Visit note: tooling distributor, supplies small turning shops

They want a right-hand boring bar with replaceable carbide inserts for CNC turret lathes. Their present bars lose size whenever the insert is changed, and operators drop small parts into the chip tray. They expect to take 5,000 a year.

**The work**
- Steel parts with bores from 36 mm, up to 80 mm deep, often ending at a square shoulder.
- Usual cut: 2 mm deep at 0.25 mm per turn. With 90 mm standing out of the sleeve, the cutting corner may give 0.1 mm at most.

**What it must fit**
- Turret sleeves for ISO 5609 shanks, 25 mm g7, gripping at least 75 mm. The sleeves use flats 23 mm across, top and bottom, and a third flat 10 mm from the axis on the cutting side. Gripped on these, the bar must cut at centre height.
- Overall length 190 mm at most, or the coolant fitting hits the turret cover.
- Their stock insert is the double-sided trigon WN..0804: inscribed circle 12.7 mm, thickness 4.76 mm, plain hole 5.16 mm, square flanks, nose radii 0.4 to 1.2 mm. All six corners must be usable, so the spare ones may not be damaged in the bar.
- Coolant comes through a G1/8 fitting in the rear face at 10 bar. They want 8 l/min or more aimed at the cutting corner.

**At the machine**
- A fresh corner within a minute, with the bar left in the turret. One key for every screw on the bar. Only the insert may come loose.
- Turning the same insert to a fresh corner must bring the bore back within 0.1 mm.
- Inserts do break. A broken insert should not scrap the bar.
- The bar lives in emulsion and hot chips, and hands are oily.

**Design reasoning**

## What the cut does to the bar

At about 2,000 N/mm² for steel, the cut gives 2 × 0.25 × 2,000 = 1,000 N of main force, downwards. I take 450 N for feed, pushing rearward, and 250 N radially, pushing inward.

With 90 mm out of the sleeve, the grip sees 1,000 × 90 = 90 N·m. The shank's second moment of area, less flats and coolant bore, is about 16,600 mm⁴.

- Stress: 90,000 × 11.5 / 16,600 = 62 MPa, which is low against a yield of about 1,200 MPa at 450 HB.
- Bending at the tip: 1,000 × 90³ / (3 × 205,000 × 16,600) = 0.07 mm. Twist adds about 0.01 mm.

Stiffness governs, not strength. The two add up to 0.08 mm, which leaves 0.02 mm under the limit for the cut-away head and the sleeve's own give. I draw a plain steel shank, but whether it is stiff enough has yet to be measured. Length is 170 mm: 90 mm out and 80 mm in the sleeve.

## Getting a square-flanked insert into a 36 mm bore

The tip sits 17 mm from the shank's axis, so the bore's centre lies 1 mm from that axis. The main edge stands at 95°. It clears a square shoulder by 5°, and the 80° corner leaves nearly 4° behind the other edge.

Square flanks get clearance only from tilting the insert. Rake is -6°. With an inclination of -6° too, the insert's lower edge would lie 18.1 mm from the bore's centre and rub. At -12° it lies 17.6 mm away, inside the 18 mm radius.

The head must reach out under the insert. A 32 mm head on the shank's axis would do it, but leaves 3 mm for chips on the far side of the bore. A 27 mm head turned 2.5 mm off centre reaches equally far and leaves 8 mm. On the cutting side it clears the wall by just under 1 mm.

## Holding the insert so that size comes back

| Option | Result |
|---|---|
| Screw through the insert | Needs a countersunk hole; this one is plain |
| Lever through the hole from below | Lever and cross screw must be cut out of the 7.8 mm of steel under the seat |
| Clamp that only presses down | At 1.35 kN, friction resists sliding with 2 × 0.15 × 1.35 = 0.4 kN; nothing draws the insert to its walls |
| **Clamp with a nub in the hole and a heel on a ramp** | Presses down and pulls back with one screw |

The clamp bridges from insert to ramp across the head. Its M5 screw stands 12.5 mm from the insert's centre, and the heel bears about 19.1 mm from it. At 3.9 N·m the screw pulls 3.9 / (0.2 × 0.005) = 3.9 kN. The heel takes 3.9 × 12.5 / 19.1 = 2.55 kN and the nose 1.35 kN.

The ramp's angle from the screw's axis sets the pull, with friction at 0.15:

| Ramp | Pull on the insert |
|---|---|
| 25° | 3.8 kN |
| **50°** | 1.56 kN |
| 70° | 0.5 kN |

The pocket's thin front wall takes about 0.38 of the pull. At 50° that is 0.6 kN; at 25° it would be 1.5 kN. I choose 50°.

## A pocket that spares the idle corners

Three walls locate the insert. They are undercut 0.3 mm at its upper and lower edges, so they bear only on the middle 3.4 mm of the flanks. The relief for the idle corner reaches 10.0 mm from the insert's centre, past even a sharp corner at 9.88 mm.

Under the insert lies a replaceable carbide shim, 3.18 mm thick, on its own M4 screw. It is there to break before the seat does. Its flanks taper inward, because straight ones would leave under 0.1 mm of clearance in a 36 mm bore.

## Keeping small parts out of the chip tray

The nub goes 1.8 mm into the insert. Three turns of the 0.8 mm thread give 2.4 mm of lift, so it clears by 0.6 mm. The screw keeps 6.8 mm of thread in the body.

Left free, the screw would come out after nearly fourteen turns and let clamp and spring fall. A 3.2 mm retaining ring on its lower end therefore meets the body after 2.6 mm, a quarter turn past the three. Its bore is 0.03 mm smaller than the groove, so it grips and turns with the screw; should it slip round when forced, it still stops the screw's rise. The ring lies in a recess under the head, open to the far side, where it is pushed on and prised off. It must come off before the shim under the clamp can be changed. Forced against the stop at 0.5 N·m, the screw loads the ring with 0.5 / (0.2 × 0.005) = 500 N, which needs a test.

A spring round the screw lifts the clamp. Its rate is about 1.45 N/mm: 7.8 N clamped and 4.4 N lifted.

A 2 mm pin on the ramp's crest stops the clamp turning with the screw. At the screw's stop 1 mm of it is still in its slot. Screw and pin each have 0.1 mm of side play, 5.9 mm apart, so the nub strays 0.05 + 12.5 × 0.1 / 5.9 = 0.26 mm. Its lead-in catches 0.88 mm. Lengthwise both holes are oblong, and the clamp has 0.35 mm free each way for the draw.

Both screws take a no. 15 hexalobular key.

## Coolant past the clamp

The 3 mm outlet leaves the shoulder and points at the cutting corner, dipping 3° towards the insert's face. Seen from the corner, its drilling rises into the bar and would miss a bore on the axis. The 6 mm bore from the rear port therefore leans up and towards the cutting side to meet it.

Flow is about 0.62 × 7.07 mm² × 44.7 m/s = 196 cm³/s, or 12 l/min.

## Materials and processes at 5,000 a year

| Piece | Material | Process | What it asks of the shape |
|---|---|---|---|
| Body | Wear steel 450 HB, blackened | Turn, grind, mill and drill from hardened bar | 33 mm bar to contain the head; round inside corners; tapped clamp and shim holes run through; the stop ring's recess is milled from below |
| Clamp | Alloy steel 42CrMo4 | Metal injection moulding, harden, blacken | 2° draft; every hole along the pull |
| Clamp screw | Alloy steel 42CrMo4 | Cold heading, thread rolling, turning the ring's groove, hardening | 8 mm head on a 5 mm shank |
| Spring | Spring steel | Coiling | Closed ends |
| Insert, shim | Tungsten carbide | Bought | Catalogue sizes |
| Shim screw | Alloy steel 42CrMo4 | Bought, M4 × 9 | Head sunk 0.4 mm in the shim |
| Guide pin | Steel | Bought, grooved, 2 × 10 | Drilled hole is enough |
| Stop ring | Spring steel | Bought, DIN 6799, size 3.2 | Recess 8 mm wide, open to the side |

The body's bar arrives hard, because a quench after milling would move the seat. The shank is ground while it is still round, before the flats are milled. The clamp's curved crown would need contour milling on every piece; moulding puts that work into the tool.

## Assembly

1. Wash the body and blow out the coolant passage.
2. Press in the guide pin, grooves first.
3. Screw down the shim.
4. Stand the spring in its counterbore and lay the insert on the shim.
5. Grease the ramp and set the clamp over spring and pin.
6. Grease the clamp screw, then tighten to 3.9 N·m.
7. Push the stop ring into the screw's groove from the far side.
8. Loosen once as far as the stop to see the clamp rise. Tighten again and gauge the tip.

## Check against the brief

| Target | Verdict |
|---|---|
| Bores from 36 mm | Met; closest are the insert's lower edge at just under 0.4 mm, the shim at just over 0.4 mm and the head at just under 1 mm |
| 80 mm deep, 75 mm gripped | Met: 90 mm out, 80 mm gripped |
| Square shoulder | Met, 95° |
| Tip gives 0.1 mm at most | Not shown yet: 0.08 mm calculated, sleeve taken as rigid. Load the tip with 1,000 N in their sleeve before release; above 0.1 mm the shank must be made stiffer, for instance in carbide |
| Shank, flats, centre height | Met: shank 24.98 mm (g7 allows 24.972 to 24.993 mm), flats 23 mm across and 10 mm from the axis; the point that sizes the bore lies within 0.02 mm of centre at 0.8 mm nose radius, and within 0.1 mm at 0.4 and 1.2 mm |
| Length up to 190 mm | Met, 170 mm |
| Six usable corners | Met; spare edges and corners stand free |
| 8 l/min at 10 bar | To be tested; 12 l/min calculated, but the drillings meet side to side |
| One key | Met, no. 15 for both screws |
| Only the insert loose | Met in normal use: the ring stops the clamp screw at 2.6 / 0.8 = 3.25 turns, and the screw holds clamp and spring. What the ring bears from a forced screw is to be tested |
| Fresh corner in a minute | To be tested, with oily hands and the bar in the turret |
| Bore back within 0.1 mm | To be tested |
| Bar survives a broken insert | To be tested |
| Emulsion and hot chips | To be tested; the black oxide must be kept oiled, and chips packed above the stop ring would shorten the lift |

The weak spot is the pocket's front wall. I estimate a peak of 390 MPa in its corner relief at 3.9 kN of screw tension. A well-greased screw may reach 4.8 kN, and the stress rises with it. This needs a test. At 4.8 kN the sum gives 480 MPa, below yield, but every change of corner loads the wall afresh. It is thin so that the main edge can reach a shoulder, and it stays open until repeated clamping at 4.8 kN leaves no crack. If it cracks, the ramp's angle must go above 50° to ease the pull.

design.py (build123d, millimetres) builds the pieces and their assembly, and ends with product, the parts list, where each made piece names the folder of its shop programs. Its other words: bodies: what moves as one, the first standing still; joins: how the copies of a body hold; joints: a tree, each at 0 in the pose drawn; after: joints that move first; holds_by: the pair that keeps a setting, or hand, or load; stops: copies that meet at the end of a range; followers: pushed along until they touch; springs: their two ends; order: each copy with the way it comes from, and how far; show: about six seconds of the product at work; stands: false if it is held, hung or bolted down; mounted: what a wall, door or bench holds; comes_out: pulls right out; part_of: the larger machine; yearly: how many are made in a year; spec: the ratings, loads, sizes and flows of such a product; turn: leaves its place by turning.

FILE: design.py
"""Right-hand 95 degree boring bar with a rigid top clamp, a trigon insert and through coolant."""
from math import cos, radians, sin, tan

from build123d import *


# Insert, ISO 1832 WNMA 080408
INSERT_IC, INSERT_T, CORNER, NOSE_R = 12.7, 4.76, 80, 0.8
INSERT_HOLE = 5.16
LAND, LAND_ANGLE = 0.2, 20  # bevel along the cutting edges

# Shim: it tapers to the floor that carries it
SHIM_IC, SHIM_T, SHIM_LAND, SHIM_BASE_IC, SHIM_BASE_R = 12.5, 3.18, 0.6, 10.8, 1.2
SHIM_HOLE, SINK_D, SINK_ANGLE, SINK_LAND = 4.5, 6.8, 90, 1.1

LENGTH, SHANK_D, END_CHAMFER = 170, 24.98, 3
SIDE_FLAT, SIDE_FLAT_START, ACROSS_FLATS = 10, 21, 23
FLAT_START, FLAT_RUN_OUT = 24, 8  # the bottom flat and its round run-out

# Head: turned off centre, so that it reaches out under the insert
HEAD_D, HEAD_L, HEAD_CENTRE, HEAD_FRONT, HEAD_CHAMFER = 27, 17, (0, -2.5, -0.5), 1.4, 0.5
HEAD_END, HEAD_CONE = 19, 22  # where the cone behind the head meets the shank
SETBACK, SETBACK_FROM = 0.9, 5.8  # the end face steps back under the main edge; its facet blunts the pocket's front wall
BLANK_D = 33

# Seat: the insert is tilted to give its square flanks clearance
TIP_OFFSET, ENTERING, RAKE, INCLINATION = 17, 95, -6, -12
POCKET_DEPTH = INSERT_T + SHIM_T
RELIEF_D, RELIEF_BACK, RELIEF_IDLE = 3, 5.2, 8.5  # room for the insert's two corners between the walls, whatever its nose radius
UNDERCUT, UNDERCUT_W, EDGE_FREE = 0.3, 1, 0.7  # the walls bear on the middle of the flanks, clear of the spare cutting edges
UNDERCUT_R = 3
SHOULDER_AT, SHOULDER_TURN, SHOULDER_R, SHOULDER_FOOT = 20.8, 16, 1.5, 1.7  # above its foot it leans back 45 degrees

# Along the clamp, back from the insert's centre; heights are from the insert's top
CLAMP_TURN, SCREW_AT, RAMP_AT = 76, 12.5, 18.4
STEP_END, STEP_END_ANGLE, STEP_R, STEP_DEPTH, STEP_FILLET = 13.2, 8, 3.5, 3.5, 1
RAMP_ANGLE = 50  # from the screw's axis: the clamp draws the insert in about as hard as it holds it down
PIN_D, PIN_L, PIN_LEAD, PIN_TOP, PIN_HOLE_DEPTH = 2, 10, 0.2, 4.2, 6.3  # the guide pin stands on the ramp's crest
SPRING_D, SPRING_WIRE, SPRING_COILS, SPRING_FREE = 6.7, 0.6, 4, 12
SPRING_BORE, SPRING_DEPTH, SPRING_RECESS = 7, 5, 1.6  # its seats in body and clamp
SPRING_L = SPRING_DEPTH + SPRING_RECESS

# Clamp sections: place, half width, height of the flank, half width of the ridge, height of the ridge
CREASE = (1.8, 4.9, 2.6, 1.7, 5.8)
NOSE_ROWS = [(-3.4, 0.9, 1.3, 0.6, 1.6), (-2.2, 2.5, 1.5, 1.7, 3), (0, 4.1, 2, 1.8, 4.7), CREASE]
BACK_ROWS = [CREASE, (7, 6.6, 4.6, 2.8, 7.2), (SCREW_AT, 7.6, 7.8, 4.4, 8), (16.5, 7.4, 6.8, 4.4, 7.8),
             (19.5, 6.4, 4.8, 3.8, 6), (21.8, 4.4, 2, 2.6, 2.6)]
CLAMP_GAP, HEAD_SEAT, HEAD_BORE, NOTCH_W, DRAFT = 0.6, 6, 8.7, 5.2, 2
SEAT_R = 0.3  # corner of the head's seat, and the head's edge that lies in it
SIDE_PLAY, DRAW_BACK, HOLE_CHAMFER = 0.1, 0.35, 0.25  # screw and pin guide the clamp closely across, and leave it free along
PAD_D, NUB_D, NUB_H, NUB_LEAD = 6.3, 4.8, 1.8, 0.7
HEEL_W, HEEL_BACK, HEEL_DEPTH, HEEL_R = 8.4, 21.3, 1.2, 0.3
SLOT_TOP, SLOT_R = 4.6, 0.5
LIFT, STOP_LIFT = 2.4, 2.6  # released, and where the stop ring meets the body

# Screws, both with the ISO 10664 no. 15 socket
SOCKET_A, SOCKET_B, FLUTE_R, LOBE_R, SOCKET_DEPTH = 3.35, 2.4, 0.65, 0.27, 1.5
SCREW_D, SCREW_PITCH, SCREW_L, SCREW_THREAD, NECK_R = 5, 0.8, 22, 14, 0.2  # its plain shank guides the clamp
RING_D, RING_T, RING_LAND, RING_GROOVE_D, RING_GROOVE_W, RING_RECESS_W = 7.3, 0.6, 1, 3.2, 0.64, 8  # DIN 6799 ring on the clamp screw's end
RING_BORE = RING_GROOVE_D - 0.03  # the interference with which it grips the groove
BUTTON_D, BUTTON_RIM, BUTTON_H, BUTTON_FLAT, BUTTON_R = 8, 1.5, 3, 4.4, 4
SHIM_SCREW_D, SHIM_SCREW_PITCH, SHIM_SCREW_L, SHIM_SCREW_THREAD = 4, 0.7, 9, 6.1
SHIM_HEAD_D, SHIM_HEAD_RIM = 6.4, 0.9  # the small head of an insert screw
RUN_OUT_D, RUN_OUT_DEPTH = 4.2, 0.8  # room in the pocket floor for the end of the shim screw's thread

# Coolant: the outlet points at the cutting corner, and dips as far as its drill clears the deck
OUTLET_D, OUTLET_AT, OUTLET_TURN, OUTLET_DIP = 3, (21.2, 3.3, 2.2), 21.5, 3
OUTLET_DEPTH, BORE_D, BORE_END = 8.5, 6, (32, -3.5, 6.3)
PORT_D, PORT_PITCH, PORT_DEPTH, PORT_DRILL, PORT_DRILL_DEPTH = 9.73, 0.907, 12, 8.8, 14  # ISO 228 G1/8, with the tap's lead
PORT_MOUTH, DRILL_POINT, LONG_DRILL_POINT = 10.6, 140, 118


def slope(angle):
    return tan(radians(angle))


def point(diameter, angle=DRILL_POINT):
    return diameter / 2 / slope(angle / 2)


def polar(radius, angle):
    return Vector(radius * cos(radians(angle)), radius * sin(radians(angle)))


def trigon(circle):
    """The six sharp corners round an inscribed circle, anticlockwise from the cutting corner."""
    reach = [circle / 2 / sin(radians(angle / 2)) for angle in (CORNER, 240 - CORNER)]
    return [polar(reach[k % 2], 180 + BISECTOR + 60 * k) for k in range(6)]


# Frames on the body: SEAT and CLAMP lie at the middle of the insert's top; OUTLET and BORE look into their holes
TIP = Plane((0, -TIP_OFFSET, 0), x_dir=(1, 0, -slope(RAKE)), z_dir=(slope(RAKE), slope(INCLINATION), 1))
MAIN_EDGE = TIP.z_dir.cross(polar(1, 90 - ENTERING))  # the entering angle holds in plan, with the seat tilted
BISECTOR = TIP.x_dir.get_angle(MAIN_EDGE) - CORNER / 2
TO_CENTRE = Vector(NOSE_R, NOSE_R) + polar((INSERT_IC / 2 - NOSE_R) / sin(radians(CORNER / 2)), BISECTOR)
SEAT = Plane(TIP.location * Pos(TO_CENTRE))
CLAMP = Plane(SEAT.location * Rot(Z=CLAMP_TURN))
SHOULDER = Plane(SEAT.location * Rot(Z=SHOULDER_TURN) * Pos(X=SHOULDER_AT))
OUTLET = Plane(SEAT.location * Pos(OUTLET_AT) * Rot(Z=OUTLET_TURN) * Rot(Y=90 - OUTLET_DIP))
BORE_START = Vector(LENGTH - PORT_DRILL_DEPTH, 0, 0)
BORE = Plane(BORE_START, z_dir=Vector(BORE_END) - BORE_START)
BORE_DEPTH = (Vector(BORE_END) - BORE_START).length
RELIEFS = [polar(RELIEF_BACK, BISECTOR), polar(RELIEF_IDLE, BISECTOR + 60)]
UNDERCUT_LEVELS = [-EDGE_FREE, EDGE_FREE - INSERT_T - UNDERCUT_W]
SHIM_HEAD_H = SHIM_HEAD_RIM + (SHIM_HEAD_D - SHIM_SCREW_D) / 2 / slope(SINK_ANGLE / 2)
LAND_DROP = LAND * slope(LAND_ANGLE)
STOP_FLOOR = SCREW_L - HEAD_SEAT - RING_LAND - RING_T - STOP_LIFT  # depth under the deck at which the clamp screw's thread ends


def pocket_walls(undercut=0):
    """Rear, middle and front wall, run out into the open at both ends. The middle one takes most of the clamp's pull."""
    _, _, side, back, idle, front = trigon(INSERT_IC + 2 * undercut)
    rear_way, front_way = (back - side).normalized(), (front - idle).normalized()
    return [side - rear_way * 8, back, idle, front + front_way * 16]


def pocket_face(undercut, radius):
    with BuildSketch(mode=Mode.PRIVATE) as pocket:
        Polygon(*pocket_walls(undercut), (INSERT_IC, -INSERT_IC), align=None)
        fillet(pocket.vertices().sort_by_distance((0, 0))[:2], radius)
    return pocket.sketch


def drilled(diameter, depth, angle=DRILL_POINT, before=0):
    """The room that a drill leaves along +z, with its point."""
    r = diameter / 2
    with BuildPart(mode=Mode.PRIVATE) as hole:
        with BuildSketch(Plane.XZ):
            Polygon((0, -before), (r, -before), (r, depth), (0, depth + point(diameter, angle)), align=None)
        revolve()
    return hole.part


def make_body():
    shank_r, head_r, blank_r = SHANK_D / 2, HEAD_D / 2, BLANK_D / 2
    with BuildPart() as body:
        with BuildSketch():  # shank, flaring into the head
            Polygon((HEAD_FRONT, 0), (LENGTH, 0), (LENGTH, shank_r - END_CHAMFER), (LENGTH - END_CHAMFER, shank_r),
                    (HEAD_END, shank_r), (HEAD_END - (blank_r - shank_r) / slope(HEAD_CONE), blank_r),
                    (HEAD_FRONT, blank_r), align=None)
        revolve(axis=Axis.X)
        with BuildSketch(Plane(HEAD_CENTRE)):  # head
            Polygon((0, head_r - HEAD_FRONT - HEAD_CHAMFER), (HEAD_FRONT + HEAD_CHAMFER, head_r), (HEAD_L, head_r),
                    (HEAD_L + head_r / slope(HEAD_CONE), HEAD_D), (0, HEAD_D), align=None)
        revolve(axis=Axis(HEAD_CENTRE, (1, 0, 0)), mode=Mode.SUBTRACT)
        with BuildSketch():  # side flat, running out at 45 degrees
            Polygon((SIDE_FLAT_START, -SIDE_FLAT), (SIDE_FLAT_START + SIDE_FLAT - blank_r, -blank_r),
                    (LENGTH, -blank_r), (LENGTH, -SIDE_FLAT), align=None)
        extrude(amount=shank_r, both=True, mode=Mode.SUBTRACT)
        with BuildSketch(Plane.XZ):  # top and bottom flat
            with Locations((FLAT_START - FLAT_RUN_OUT, ACROSS_FLATS / 2)):
                RectangleRounded(LENGTH, BLANK_D, FLAT_RUN_OUT, align=Align.MIN)
            mirror(about=Plane.XZ)
        extrude(amount=shank_r, both=True, mode=Mode.SUBTRACT)
        with BuildSketch():  # relief under the main edge
            Polygon((HEAD_FRONT, -SETBACK_FROM), (HEAD_FRONT, -blank_r), (HEAD_FRONT + SETBACK, -blank_r),
                    (HEAD_FRONT + SETBACK, -SETBACK_FROM - SETBACK), align=None)
        extrude(amount=blank_r, both=True, mode=Mode.SUBTRACT)

        with BuildSketch(SHOULDER.location * Rot(X=90)) as deck:  # deck and shoulder
            Polygon((-BLANK_D, 0), (0, 0), (0, SHOULDER_FOOT), (blank_r - SHOULDER_FOOT, blank_r), (-BLANK_D, blank_r), align=None)
            fillet(deck.vertices().sort_by_distance((0, 0))[0], SHOULDER_R)
        extrude(amount=BLANK_D, both=True, mode=Mode.SUBTRACT)
        for height in (-STEP_DEPTH, shank_r):  # step for the clamp's heel; its front wall is the ramp
            corner = (RAMP_AT - height * slope(RAMP_ANGLE), -STEP_END - height * slope(STEP_END_ANGLE))
            with BuildSketch(CLAMP.offset(height)), Locations(corner):
                RectangleRounded(BLANK_D, BLANK_D, STEP_R, align=Align.MIN)
        step = loft(ruled=True, mode=Mode.PRIVATE).solid()
        add(step.fillet(STEP_FILLET, step.faces().sort_by(CLAMP.location.z_axis)[0].edges()), mode=Mode.SUBTRACT)
        with BuildSketch(SEAT):  # pocket for a WN..0804 insert on its shim
            add(pocket_face(0, RELIEF_D / 2))
            with Locations(*RELIEFS):
                Circle(RELIEF_D / 2)
        extrude(amount=POCKET_DEPTH, both=True, mode=Mode.SUBTRACT)
        with BuildSketch(*(SEAT.offset(level) for level in UNDERCUT_LEVELS)):  # undercuts at the insert's upper and lower edges
            add(pocket_face(UNDERCUT, UNDERCUT_R))
        extrude(amount=UNDERCUT_W, mode=Mode.SUBTRACT)

        with Locations(SEAT):  # M4 for the shim screw
            CounterBoreHole(SHIM_SCREW_D / 2, RUN_OUT_D / 2, POCKET_DEPTH + RUN_OUT_DEPTH, HEAD_D)
        with Locations(CLAMP.location * Pos(X=SCREW_AT)):  # M5 for the clamp screw, under the spring's seat
            CounterBoreHole(SCREW_D / 2, SPRING_BORE / 2, SPRING_DEPTH, HEAD_D)
        with BuildSketch(CLAMP.offset(-STOP_FLOOR)), Locations((SCREW_AT + HEAD_D / 2, 0)):  # recess for the stop ring, open to the far side
            SlotCenterToCenter(HEAD_D, RING_RECESS_W)
        extrude(amount=-HEAD_D, mode=Mode.SUBTRACT)
        with Locations(CLAMP.location * Pos(X=RAMP_AT) * Rot(X=180)):
            add(drilled(PIN_D, PIN_HOLE_DEPTH), mode=Mode.SUBTRACT)

        with Locations(Plane.YZ.offset(LENGTH)):  # G1/8 coolant port; its mouth takes the tailstock's centre
            CounterSinkHole(PORT_D / 2, PORT_MOUTH / 2, PORT_DEPTH, counter_sink_angle=60)
            add(drilled(PORT_DRILL, PORT_DRILL_DEPTH), rotation=(180, 0, 0), mode=Mode.SUBTRACT)
        with Locations(BORE):  # it leans toward the outlet
            add(drilled(BORE_D, BORE_DEPTH, LONG_DRILL_POINT), mode=Mode.SUBTRACT)
        with Locations(OUTLET):
            add(drilled(OUTLET_D, OUTLET_DEPTH, LONG_DRILL_POINT, before=OUTLET_D), mode=Mode.SUBTRACT)
    return body.part


def trigon_face(circle, radius=NOSE_R):
    with BuildSketch(mode=Mode.PRIVATE) as outline:
        Polygon(*trigon(circle), align=None)
        fillet(outline.vertices().sort_by_distance((0, 0))[3:], radius)
    return outline.sketch


def make_insert():
    with BuildPart() as insert:
        for depth, inset in ((0, LAND), (LAND_DROP, 0), (INSERT_T - LAND_DROP, 0), (INSERT_T, LAND)):
            with BuildSketch(Plane.XY.offset(-depth)):
                add(trigon_face(INSERT_IC - 2 * inset, NOSE_R - inset))
        loft(ruled=True)
        Hole(INSERT_HOLE / 2)
    return insert.part


def make_shim():
    with BuildPart() as shim:
        for depth, circle, radius in ((0, SHIM_IC, NOSE_R), (SHIM_LAND, SHIM_IC, NOSE_R), (SHIM_T, SHIM_BASE_IC, SHIM_BASE_R)):
            with BuildSketch(Plane.XY.offset(-depth)):
                add(trigon_face(circle, radius))
        loft(ruled=True)
        with Locations((0, 0, -SINK_LAND)):
            CounterSinkHole(SHIM_HOLE / 2, SINK_D / 2, counter_sink_angle=SINK_ANGLE)
    return shim.part


def make_clamp():
    with BuildPart() as clamp:
        for rows in (NOSE_ROWS, BACK_ROWS):
            for at, half, flank, ridge, top in rows:
                with BuildSketch(Plane.YZ.offset(at)):
                    with BuildLine():
                        for side in (1, -1):
                            Bezier((side * half, CLAMP_GAP), (side * (half - flank * slope(DRAFT)), flank), (side * ridge, top))
                        Line((-ridge, top), (ridge, top))
                        Line((-half, CLAMP_GAP), (half, CLAMP_GAP))
                    make_face()
            loft()
        split(bisect_by=Plane((BACK_ROWS[-1][0], 0, CLAMP_GAP), z_dir=(-1, 0, -slope(DRAFT))))

        for height in (CLAMP_GAP, -HEEL_DEPTH):  # heel: its front face rides on the ramp, either side of the pin
            front, inset = RAMP_AT - height * slope(RAMP_ANGLE), (CLAMP_GAP - height) * slope(DRAFT)
            with BuildSketch(Plane.XY.offset(height)), Locations((front, 0)):
                RectangleRounded(HEEL_BACK - inset - front, HEEL_W - 2 * inset, HEEL_R, align=(Align.MIN, Align.CENTER))
        loft(ruled=True)
        with BuildSketch():  # pad that presses on the insert
            Circle(PAD_D / 2)
        extrude(amount=CLAMP_GAP, taper=-DRAFT)
        with BuildSketch(), Locations(((INSERT_HOLE - NUB_D) / 2, 0)):  # nub that pulls on the insert's hole
            Circle(NUB_D / 2)
        extrude(amount=-NUB_H)
        chamfer(clamp.edges().filter_by_position(Axis.Z, -NUB_H - 0.01, -NUB_H + 0.01), NUB_LEAD)

        with BuildSketch(Plane.XY.offset(HEAD_SEAT)), Locations((SCREW_AT, 0)):  # seat of the screw's head, open to the rear
            Circle(HEAD_BORE / 2)
            Rectangle(SCREW_AT, NOTCH_W, align=(Align.MIN, Align.CENTER))
        seat = extrude(amount=BUTTON_H, mode=Mode.PRIVATE).solid()
        add(seat.fillet(SEAT_R, seat.edges().group_by(Axis.Z)[0]), mode=Mode.SUBTRACT)
        with BuildSketch(), Locations((SCREW_AT, 0)):  # oblong hole for the screw
            SlotCenterToCenter(2 * DRAW_BACK, SCREW_D + SIDE_PLAY)
        extrude(amount=HEAD_SEAT, mode=Mode.SUBTRACT)
        chamfer(clamp.edges(Select.LAST).group_by(Axis.Z)[-1], HOLE_CHAMFER)
        with BuildSketch(), Locations((SCREW_AT, 0)):  # seat of the spring
            Circle(SPRING_BORE / 2)
        extrude(amount=SPRING_RECESS, mode=Mode.SUBTRACT)
        with BuildSketch(), Locations((RAMP_AT, 0)):  # slot for the guide pin
            SlotCenterToCenter(2 * DRAW_BACK, PIN_D + SIDE_PLAY)
        extrude(amount=SLOT_TOP, both=True, mode=Mode.SUBTRACT)
        fillet(clamp.edges(Select.LAST).group_by(Axis.Z)[-1], SLOT_R)
    return clamp.part


def socket_face():
    with BuildSketch(mode=Mode.PRIVATE) as socket:
        Circle(SOCKET_A / 2)
        with PolarLocations(SOCKET_B / 2 + FLUTE_R, 6):
            Circle(FLUTE_R, mode=Mode.SUBTRACT)
        fillet(socket.vertices(), LOBE_R)
    return socket.sketch


def make_clamp_screw():
    r, rim, lead = SCREW_D / 2, BUTTON_D / 2, SCREW_PITCH / 2
    with BuildPart() as screw:
        with BuildSketch(Plane.XZ):
            with BuildLine():
                side = Polyline((BUTTON_FLAT / 2, BUTTON_H), (0, BUTTON_H), (0, -SCREW_L), (r - lead, -SCREW_L),
                                (r, lead - SCREW_L), (r, 0), (rim, 0), (rim, BUTTON_RIM))
                RadiusArc(side @ 0, side @ 1, BUTTON_R)
            make_face()
        revolve()
        fillet(screw.edges().filter_by_position(Axis.Z, 0, 0).sort_by(SortBy.LENGTH)[0], NECK_R)
        fillet(screw.edges().filter_by_position(Axis.Z, -0.01, 0.01).sort_by(SortBy.LENGTH)[-1], SEAT_R)
        with BuildSketch(Plane.XY.offset(RING_LAND - SCREW_L)):  # groove for the stop ring
            Circle(SCREW_D)
            Circle(RING_GROOVE_D / 2, mode=Mode.SUBTRACT)
        extrude(amount=RING_GROOVE_W, mode=Mode.SUBTRACT)
        with BuildSketch(Plane.XY.offset(BUTTON_H)):
            add(socket_face())
        extrude(amount=-SOCKET_DEPTH, mode=Mode.SUBTRACT)
    return screw.part


def make_shim_screw():
    r, rim, lead = SHIM_SCREW_D / 2, SHIM_HEAD_D / 2, SHIM_SCREW_PITCH / 2
    with BuildPart() as screw:
        with BuildSketch(Plane.XZ):
            Polygon((0, 0), (0, -SHIM_SCREW_L), (r - lead, -SHIM_SCREW_L), (r, lead - SHIM_SCREW_L),
                    (r, -SHIM_HEAD_H), (rim, -SHIM_HEAD_RIM), (rim, 0), align=None)
        revolve()
        with BuildSketch():
            add(socket_face())
        extrude(amount=-SOCKET_DEPTH, mode=Mode.SUBTRACT)
    return screw.part


def make_stop_ring():  # its claws drawn as one round, and its mouth as wide as its bore
    with BuildPart() as ring:
        with BuildSketch():
            Circle(RING_D / 2)
            with Locations((-RING_D / 2, 0)):
                SlotCenterToCenter(RING_D, RING_BORE, mode=Mode.SUBTRACT)
        extrude(amount=RING_T)
    return ring.part


def make_spring():  # the room that the coils take
    with BuildPart() as spring:
        with BuildSketch():
            Circle(SPRING_D / 2)
            Circle(SPRING_D / 2 - SPRING_WIRE, mode=Mode.SUBTRACT)
        extrude(amount=SPRING_L)
    return spring.part


def make_guide_pin():  # without the ridges of its lower half, 2.15 across, which grip the drilled hole
    with BuildPart() as pin:
        with BuildSketch():
            Circle(PIN_D / 2)
        extrude(amount=-PIN_L)
        chamfer(pin.edges().filter_by(GeomType.CIRCLE), PIN_LEAD)
    return pin.part


BAR = Pos(Z=HEAD_D / 2 - HEAD_CENTRE[2])
ON_SEAT, ON_CLAMP = BAR * SEAT.location, BAR * CLAMP.location
SHIM_SCREW_SUNK = SINK_LAND + (SINK_D - SHIM_HEAD_D) / 2 / slope(SINK_ANGLE / 2) - SHIM_HEAD_RIM


def spot(place, x=0, y=0, z=0):
    return (place * Pos(x, y, z)).position


if __name__ == "__main__":
    assembly = Compound(children=[
        BAR * make_body(),  # Body-1
        ON_SEAT * Pos(Z=-INSERT_T) * make_shim(),  # Shim-1
        ON_SEAT * Pos(Z=-INSERT_T - SHIM_SCREW_SUNK) * make_shim_screw(),  # Shim screw-1
        ON_SEAT * make_insert(),  # Insert-1
        ON_CLAMP * Pos(RAMP_AT, 0, PIN_TOP) * make_guide_pin(),  # Guide pin-1
        ON_CLAMP * Pos(SCREW_AT, 0, -SPRING_DEPTH) * make_spring(),  # Spring-1
        ON_CLAMP * make_clamp(),  # Clamp-1
        ON_CLAMP * Pos(SCREW_AT, 0, HEAD_SEAT) * make_clamp_screw(),  # Clamp screw-1
        ON_CLAMP * Pos(SCREW_AT, 0, HEAD_SEAT + RING_LAND - SCREW_L) * make_stop_ring(),  # Stop ring-1
    ])

UP, FORWARD = SEAT.z_dir, -CLAMP.x_dir
RELEASED, STOPPED = round(360 * LIFT / SCREW_PITCH), round(360 * STOP_LIFT / SCREW_PITCH)  # three turns free the insert; the ring stops the screw a quarter turn later
DRAWN_OUT = 18
SHIM_SCREW_EXIT = 15.7  # depth under the deck at which the shim screw's hole leaves the head
product = {
    "name": "Indexable boring bar with rigid clamp",
    "yearly": 5000,
    "pieces": {
        "Body": {"folder": "body", "material": "wear steel 450 HB", "finish": "blackened steel", "threads": [
            {"male": False, "d": SCREW_D, "pitch": SCREW_PITCH,
             "from": spot(CLAMP.location, SCREW_AT, z=-SPRING_DEPTH), "to": spot(CLAMP.location, SCREW_AT, z=-STOP_FLOOR)},
            {"male": False, "d": SHIM_SCREW_D, "pitch": SHIM_SCREW_PITCH,
             "from": spot(SEAT.location, z=-POCKET_DEPTH - RUN_OUT_DEPTH), "to": spot(SEAT.location, z=-SHIM_SCREW_EXIT)},
            {"male": False, "d": PORT_D, "pitch": PORT_PITCH, "from": [LENGTH, 0, 0], "to": [LENGTH - PORT_DEPTH, 0, 0]}]},
        "Insert": {"bought": "indexable insert ISO 1832 WNMA 080408, coated", "material": "tungsten carbide", "finish": "#d9b56a pvd", "grams": 9},
        "Shim": {"bought": "carbide shim for WN..0804 boring bars, 12.5 x 3.18", "material": "tungsten carbide", "finish": "steel", "grams": 5},
        "Clamp": {"folder": "clamp", "material": "alloy steel 42CrMo4", "finish": "blackened steel"},
        "Clamp screw": {"folder": "clamp_screw", "material": "alloy steel 42CrMo4", "finish": "blackened steel", "threads": [
            {"male": True, "d": SCREW_D, "pitch": SCREW_PITCH, "from": [0, 0, -SCREW_L], "to": [0, 0, SCREW_THREAD - SCREW_L]}]},
        "Shim screw": {"bought": "countersunk insert screw M4x9, Torx 15", "material": "alloy steel 42CrMo4",
                       "finish": "blackened steel", "grams": 0.9, "threads": [
            {"male": True, "d": SHIM_SCREW_D, "pitch": SHIM_SCREW_PITCH, "from": [0, 0, -SHIM_SCREW_L], "to": [0, 0, SHIM_SCREW_THREAD - SHIM_SCREW_L]}]},
        "Spring": {"folder": "spring", "material": "spring steel", "finish": "dark grey phosphate"},
        "Guide pin": {"bought": "half-length grooved pin ISO 8741 2x10", "material": "steel", "finish": "steel", "grams": 0.25},
        "Stop ring": {"bought": "retaining ring DIN 6799 3.2", "material": "spring steel", "finish": "dark grey phosphate", "grams": 0.13},
    },
    "bodies": {"bar": ["Body-1"], "screw": ["Clamp screw-1", "Stop ring-1"], "clamp": ["Clamp-1"], "insert": ["Insert-1"]},
    "joins": [["Guide pin-1", "Body-1", "press"], ["Stop ring-1", "Clamp screw-1", "press"]],
    "joints": [
        {"name": "screw", "type": "screw", "on": "bar", "moves": "screw", "at": spot(ON_CLAMP, SCREW_AT), "axis": UP,
         "pitch": SCREW_PITCH, "range": [0, STOPPED]},
        # The clamp comes off only after the screw, once the stop ring is out
        {"name": "lift", "type": "slide", "on": "bar", "moves": "clamp", "at": spot(ON_CLAMP, SCREW_AT),
         "axis": UP, "range": [0, SPRING_FREE - SPRING_L], "comes_out": True},
        # Out of its pocket the insert is free in the hand, and is also turned over for three more corners
        {"name": "index", "type": "turn-slide", "on": "bar", "moves": "insert", "at": spot(ON_SEAT), "axis": FORWARD, "about": UP,
         "range": {"slide": [0, DRAWN_OUT], "turn": [0, 360]}, "after": {"screw": RELEASED, "index.slide": DRAWN_OUT},
         "comes_out": True, "holds_by": ["Clamp-1", "Insert-1"]},
    ],
    "followers": [{"joint": "lift", "between": ["Clamp-1", "Clamp screw-1"], "toward": 1}],
    "stops": [{"joint": "screw", "at": 0, "between": ["Clamp screw-1", "Clamp-1"]},
              {"joint": "screw", "at": STOPPED, "between": ["Stop ring-1", "Body-1"]},
              {"joint": "lift", "at": 0, "between": ["Clamp-1", "Insert-1"]},
              {"joint": "index.slide", "at": 0, "between": ["Insert-1", "Body-1"]}],
    "springs": [{"copy": "Spring-1", "from": ["bar", spot(ON_CLAMP, SCREW_AT, z=-SPRING_DEPTH)],
                 "to": ["clamp", spot(ON_CLAMP, SCREW_AT, z=SPRING_RECESS)]}],
    "order": [{"put": ["Body-1"]},
              *({"put": [copy], "from": UP, "travel": 30} for copy in
                ("Guide pin-1", "Shim-1", "Shim screw-1", "Spring-1", "Insert-1", "Clamp-1", "Clamp screw-1")),
              {"put": ["Stop ring-1"], "from": -FORWARD, "travel": 30}],
    "show": [{"move": {"screw": RELEASED}, "seconds": 1.5}, {"move": {"index.slide": DRAWN_OUT}, "seconds": 1},
             {"move": {"index.turn": 120}, "seconds": 1}, {"move": {"index.slide": 0}, "seconds": 1},
             {"move": {"screw": 0}, "seconds": 1.5}],
    "stands": False, "mounted": ["Body-1"], "part_of": "lathe",
    "spec": {
        "size": [LENGTH, None, None], "grams": 560,
        "mates": [["Insert-1", "WNMG 08", spot(ON_SEAT, z=-INSERT_T), UP], ["Body-1", "WNMG 08 pocket", spot(ON_SEAT, z=-INSERT_T), UP],
                  ["Body-1", "G1/8 port", spot(BAR, LENGTH), [1, 0, 0]], ["Body-1", "ISO 5609 shank 25"]],
        # The screw's force on the clamp; a third of it goes to the nose, the rest to the heel
        "work": [{"drive": "screw", "by": "hand", "out": "lift", "travel": LIFT, "newtons": 3900}],
        "loads": [{"on": "Insert-1", "newtons": 1125, "way": [0.45, 0.25, -1], "at": spot(BAR, y=-TIP_OFFSET)},
                  {"joint": "screw", "newton_metres": 3.9}],
        "flows": [{"of": "coolant", "bar": 10, "in": spot(BAR, LENGTH - 2), "out": spot(BAR * OUTLET.location, z=2), "bore": OUTLET_D}],
    },
}
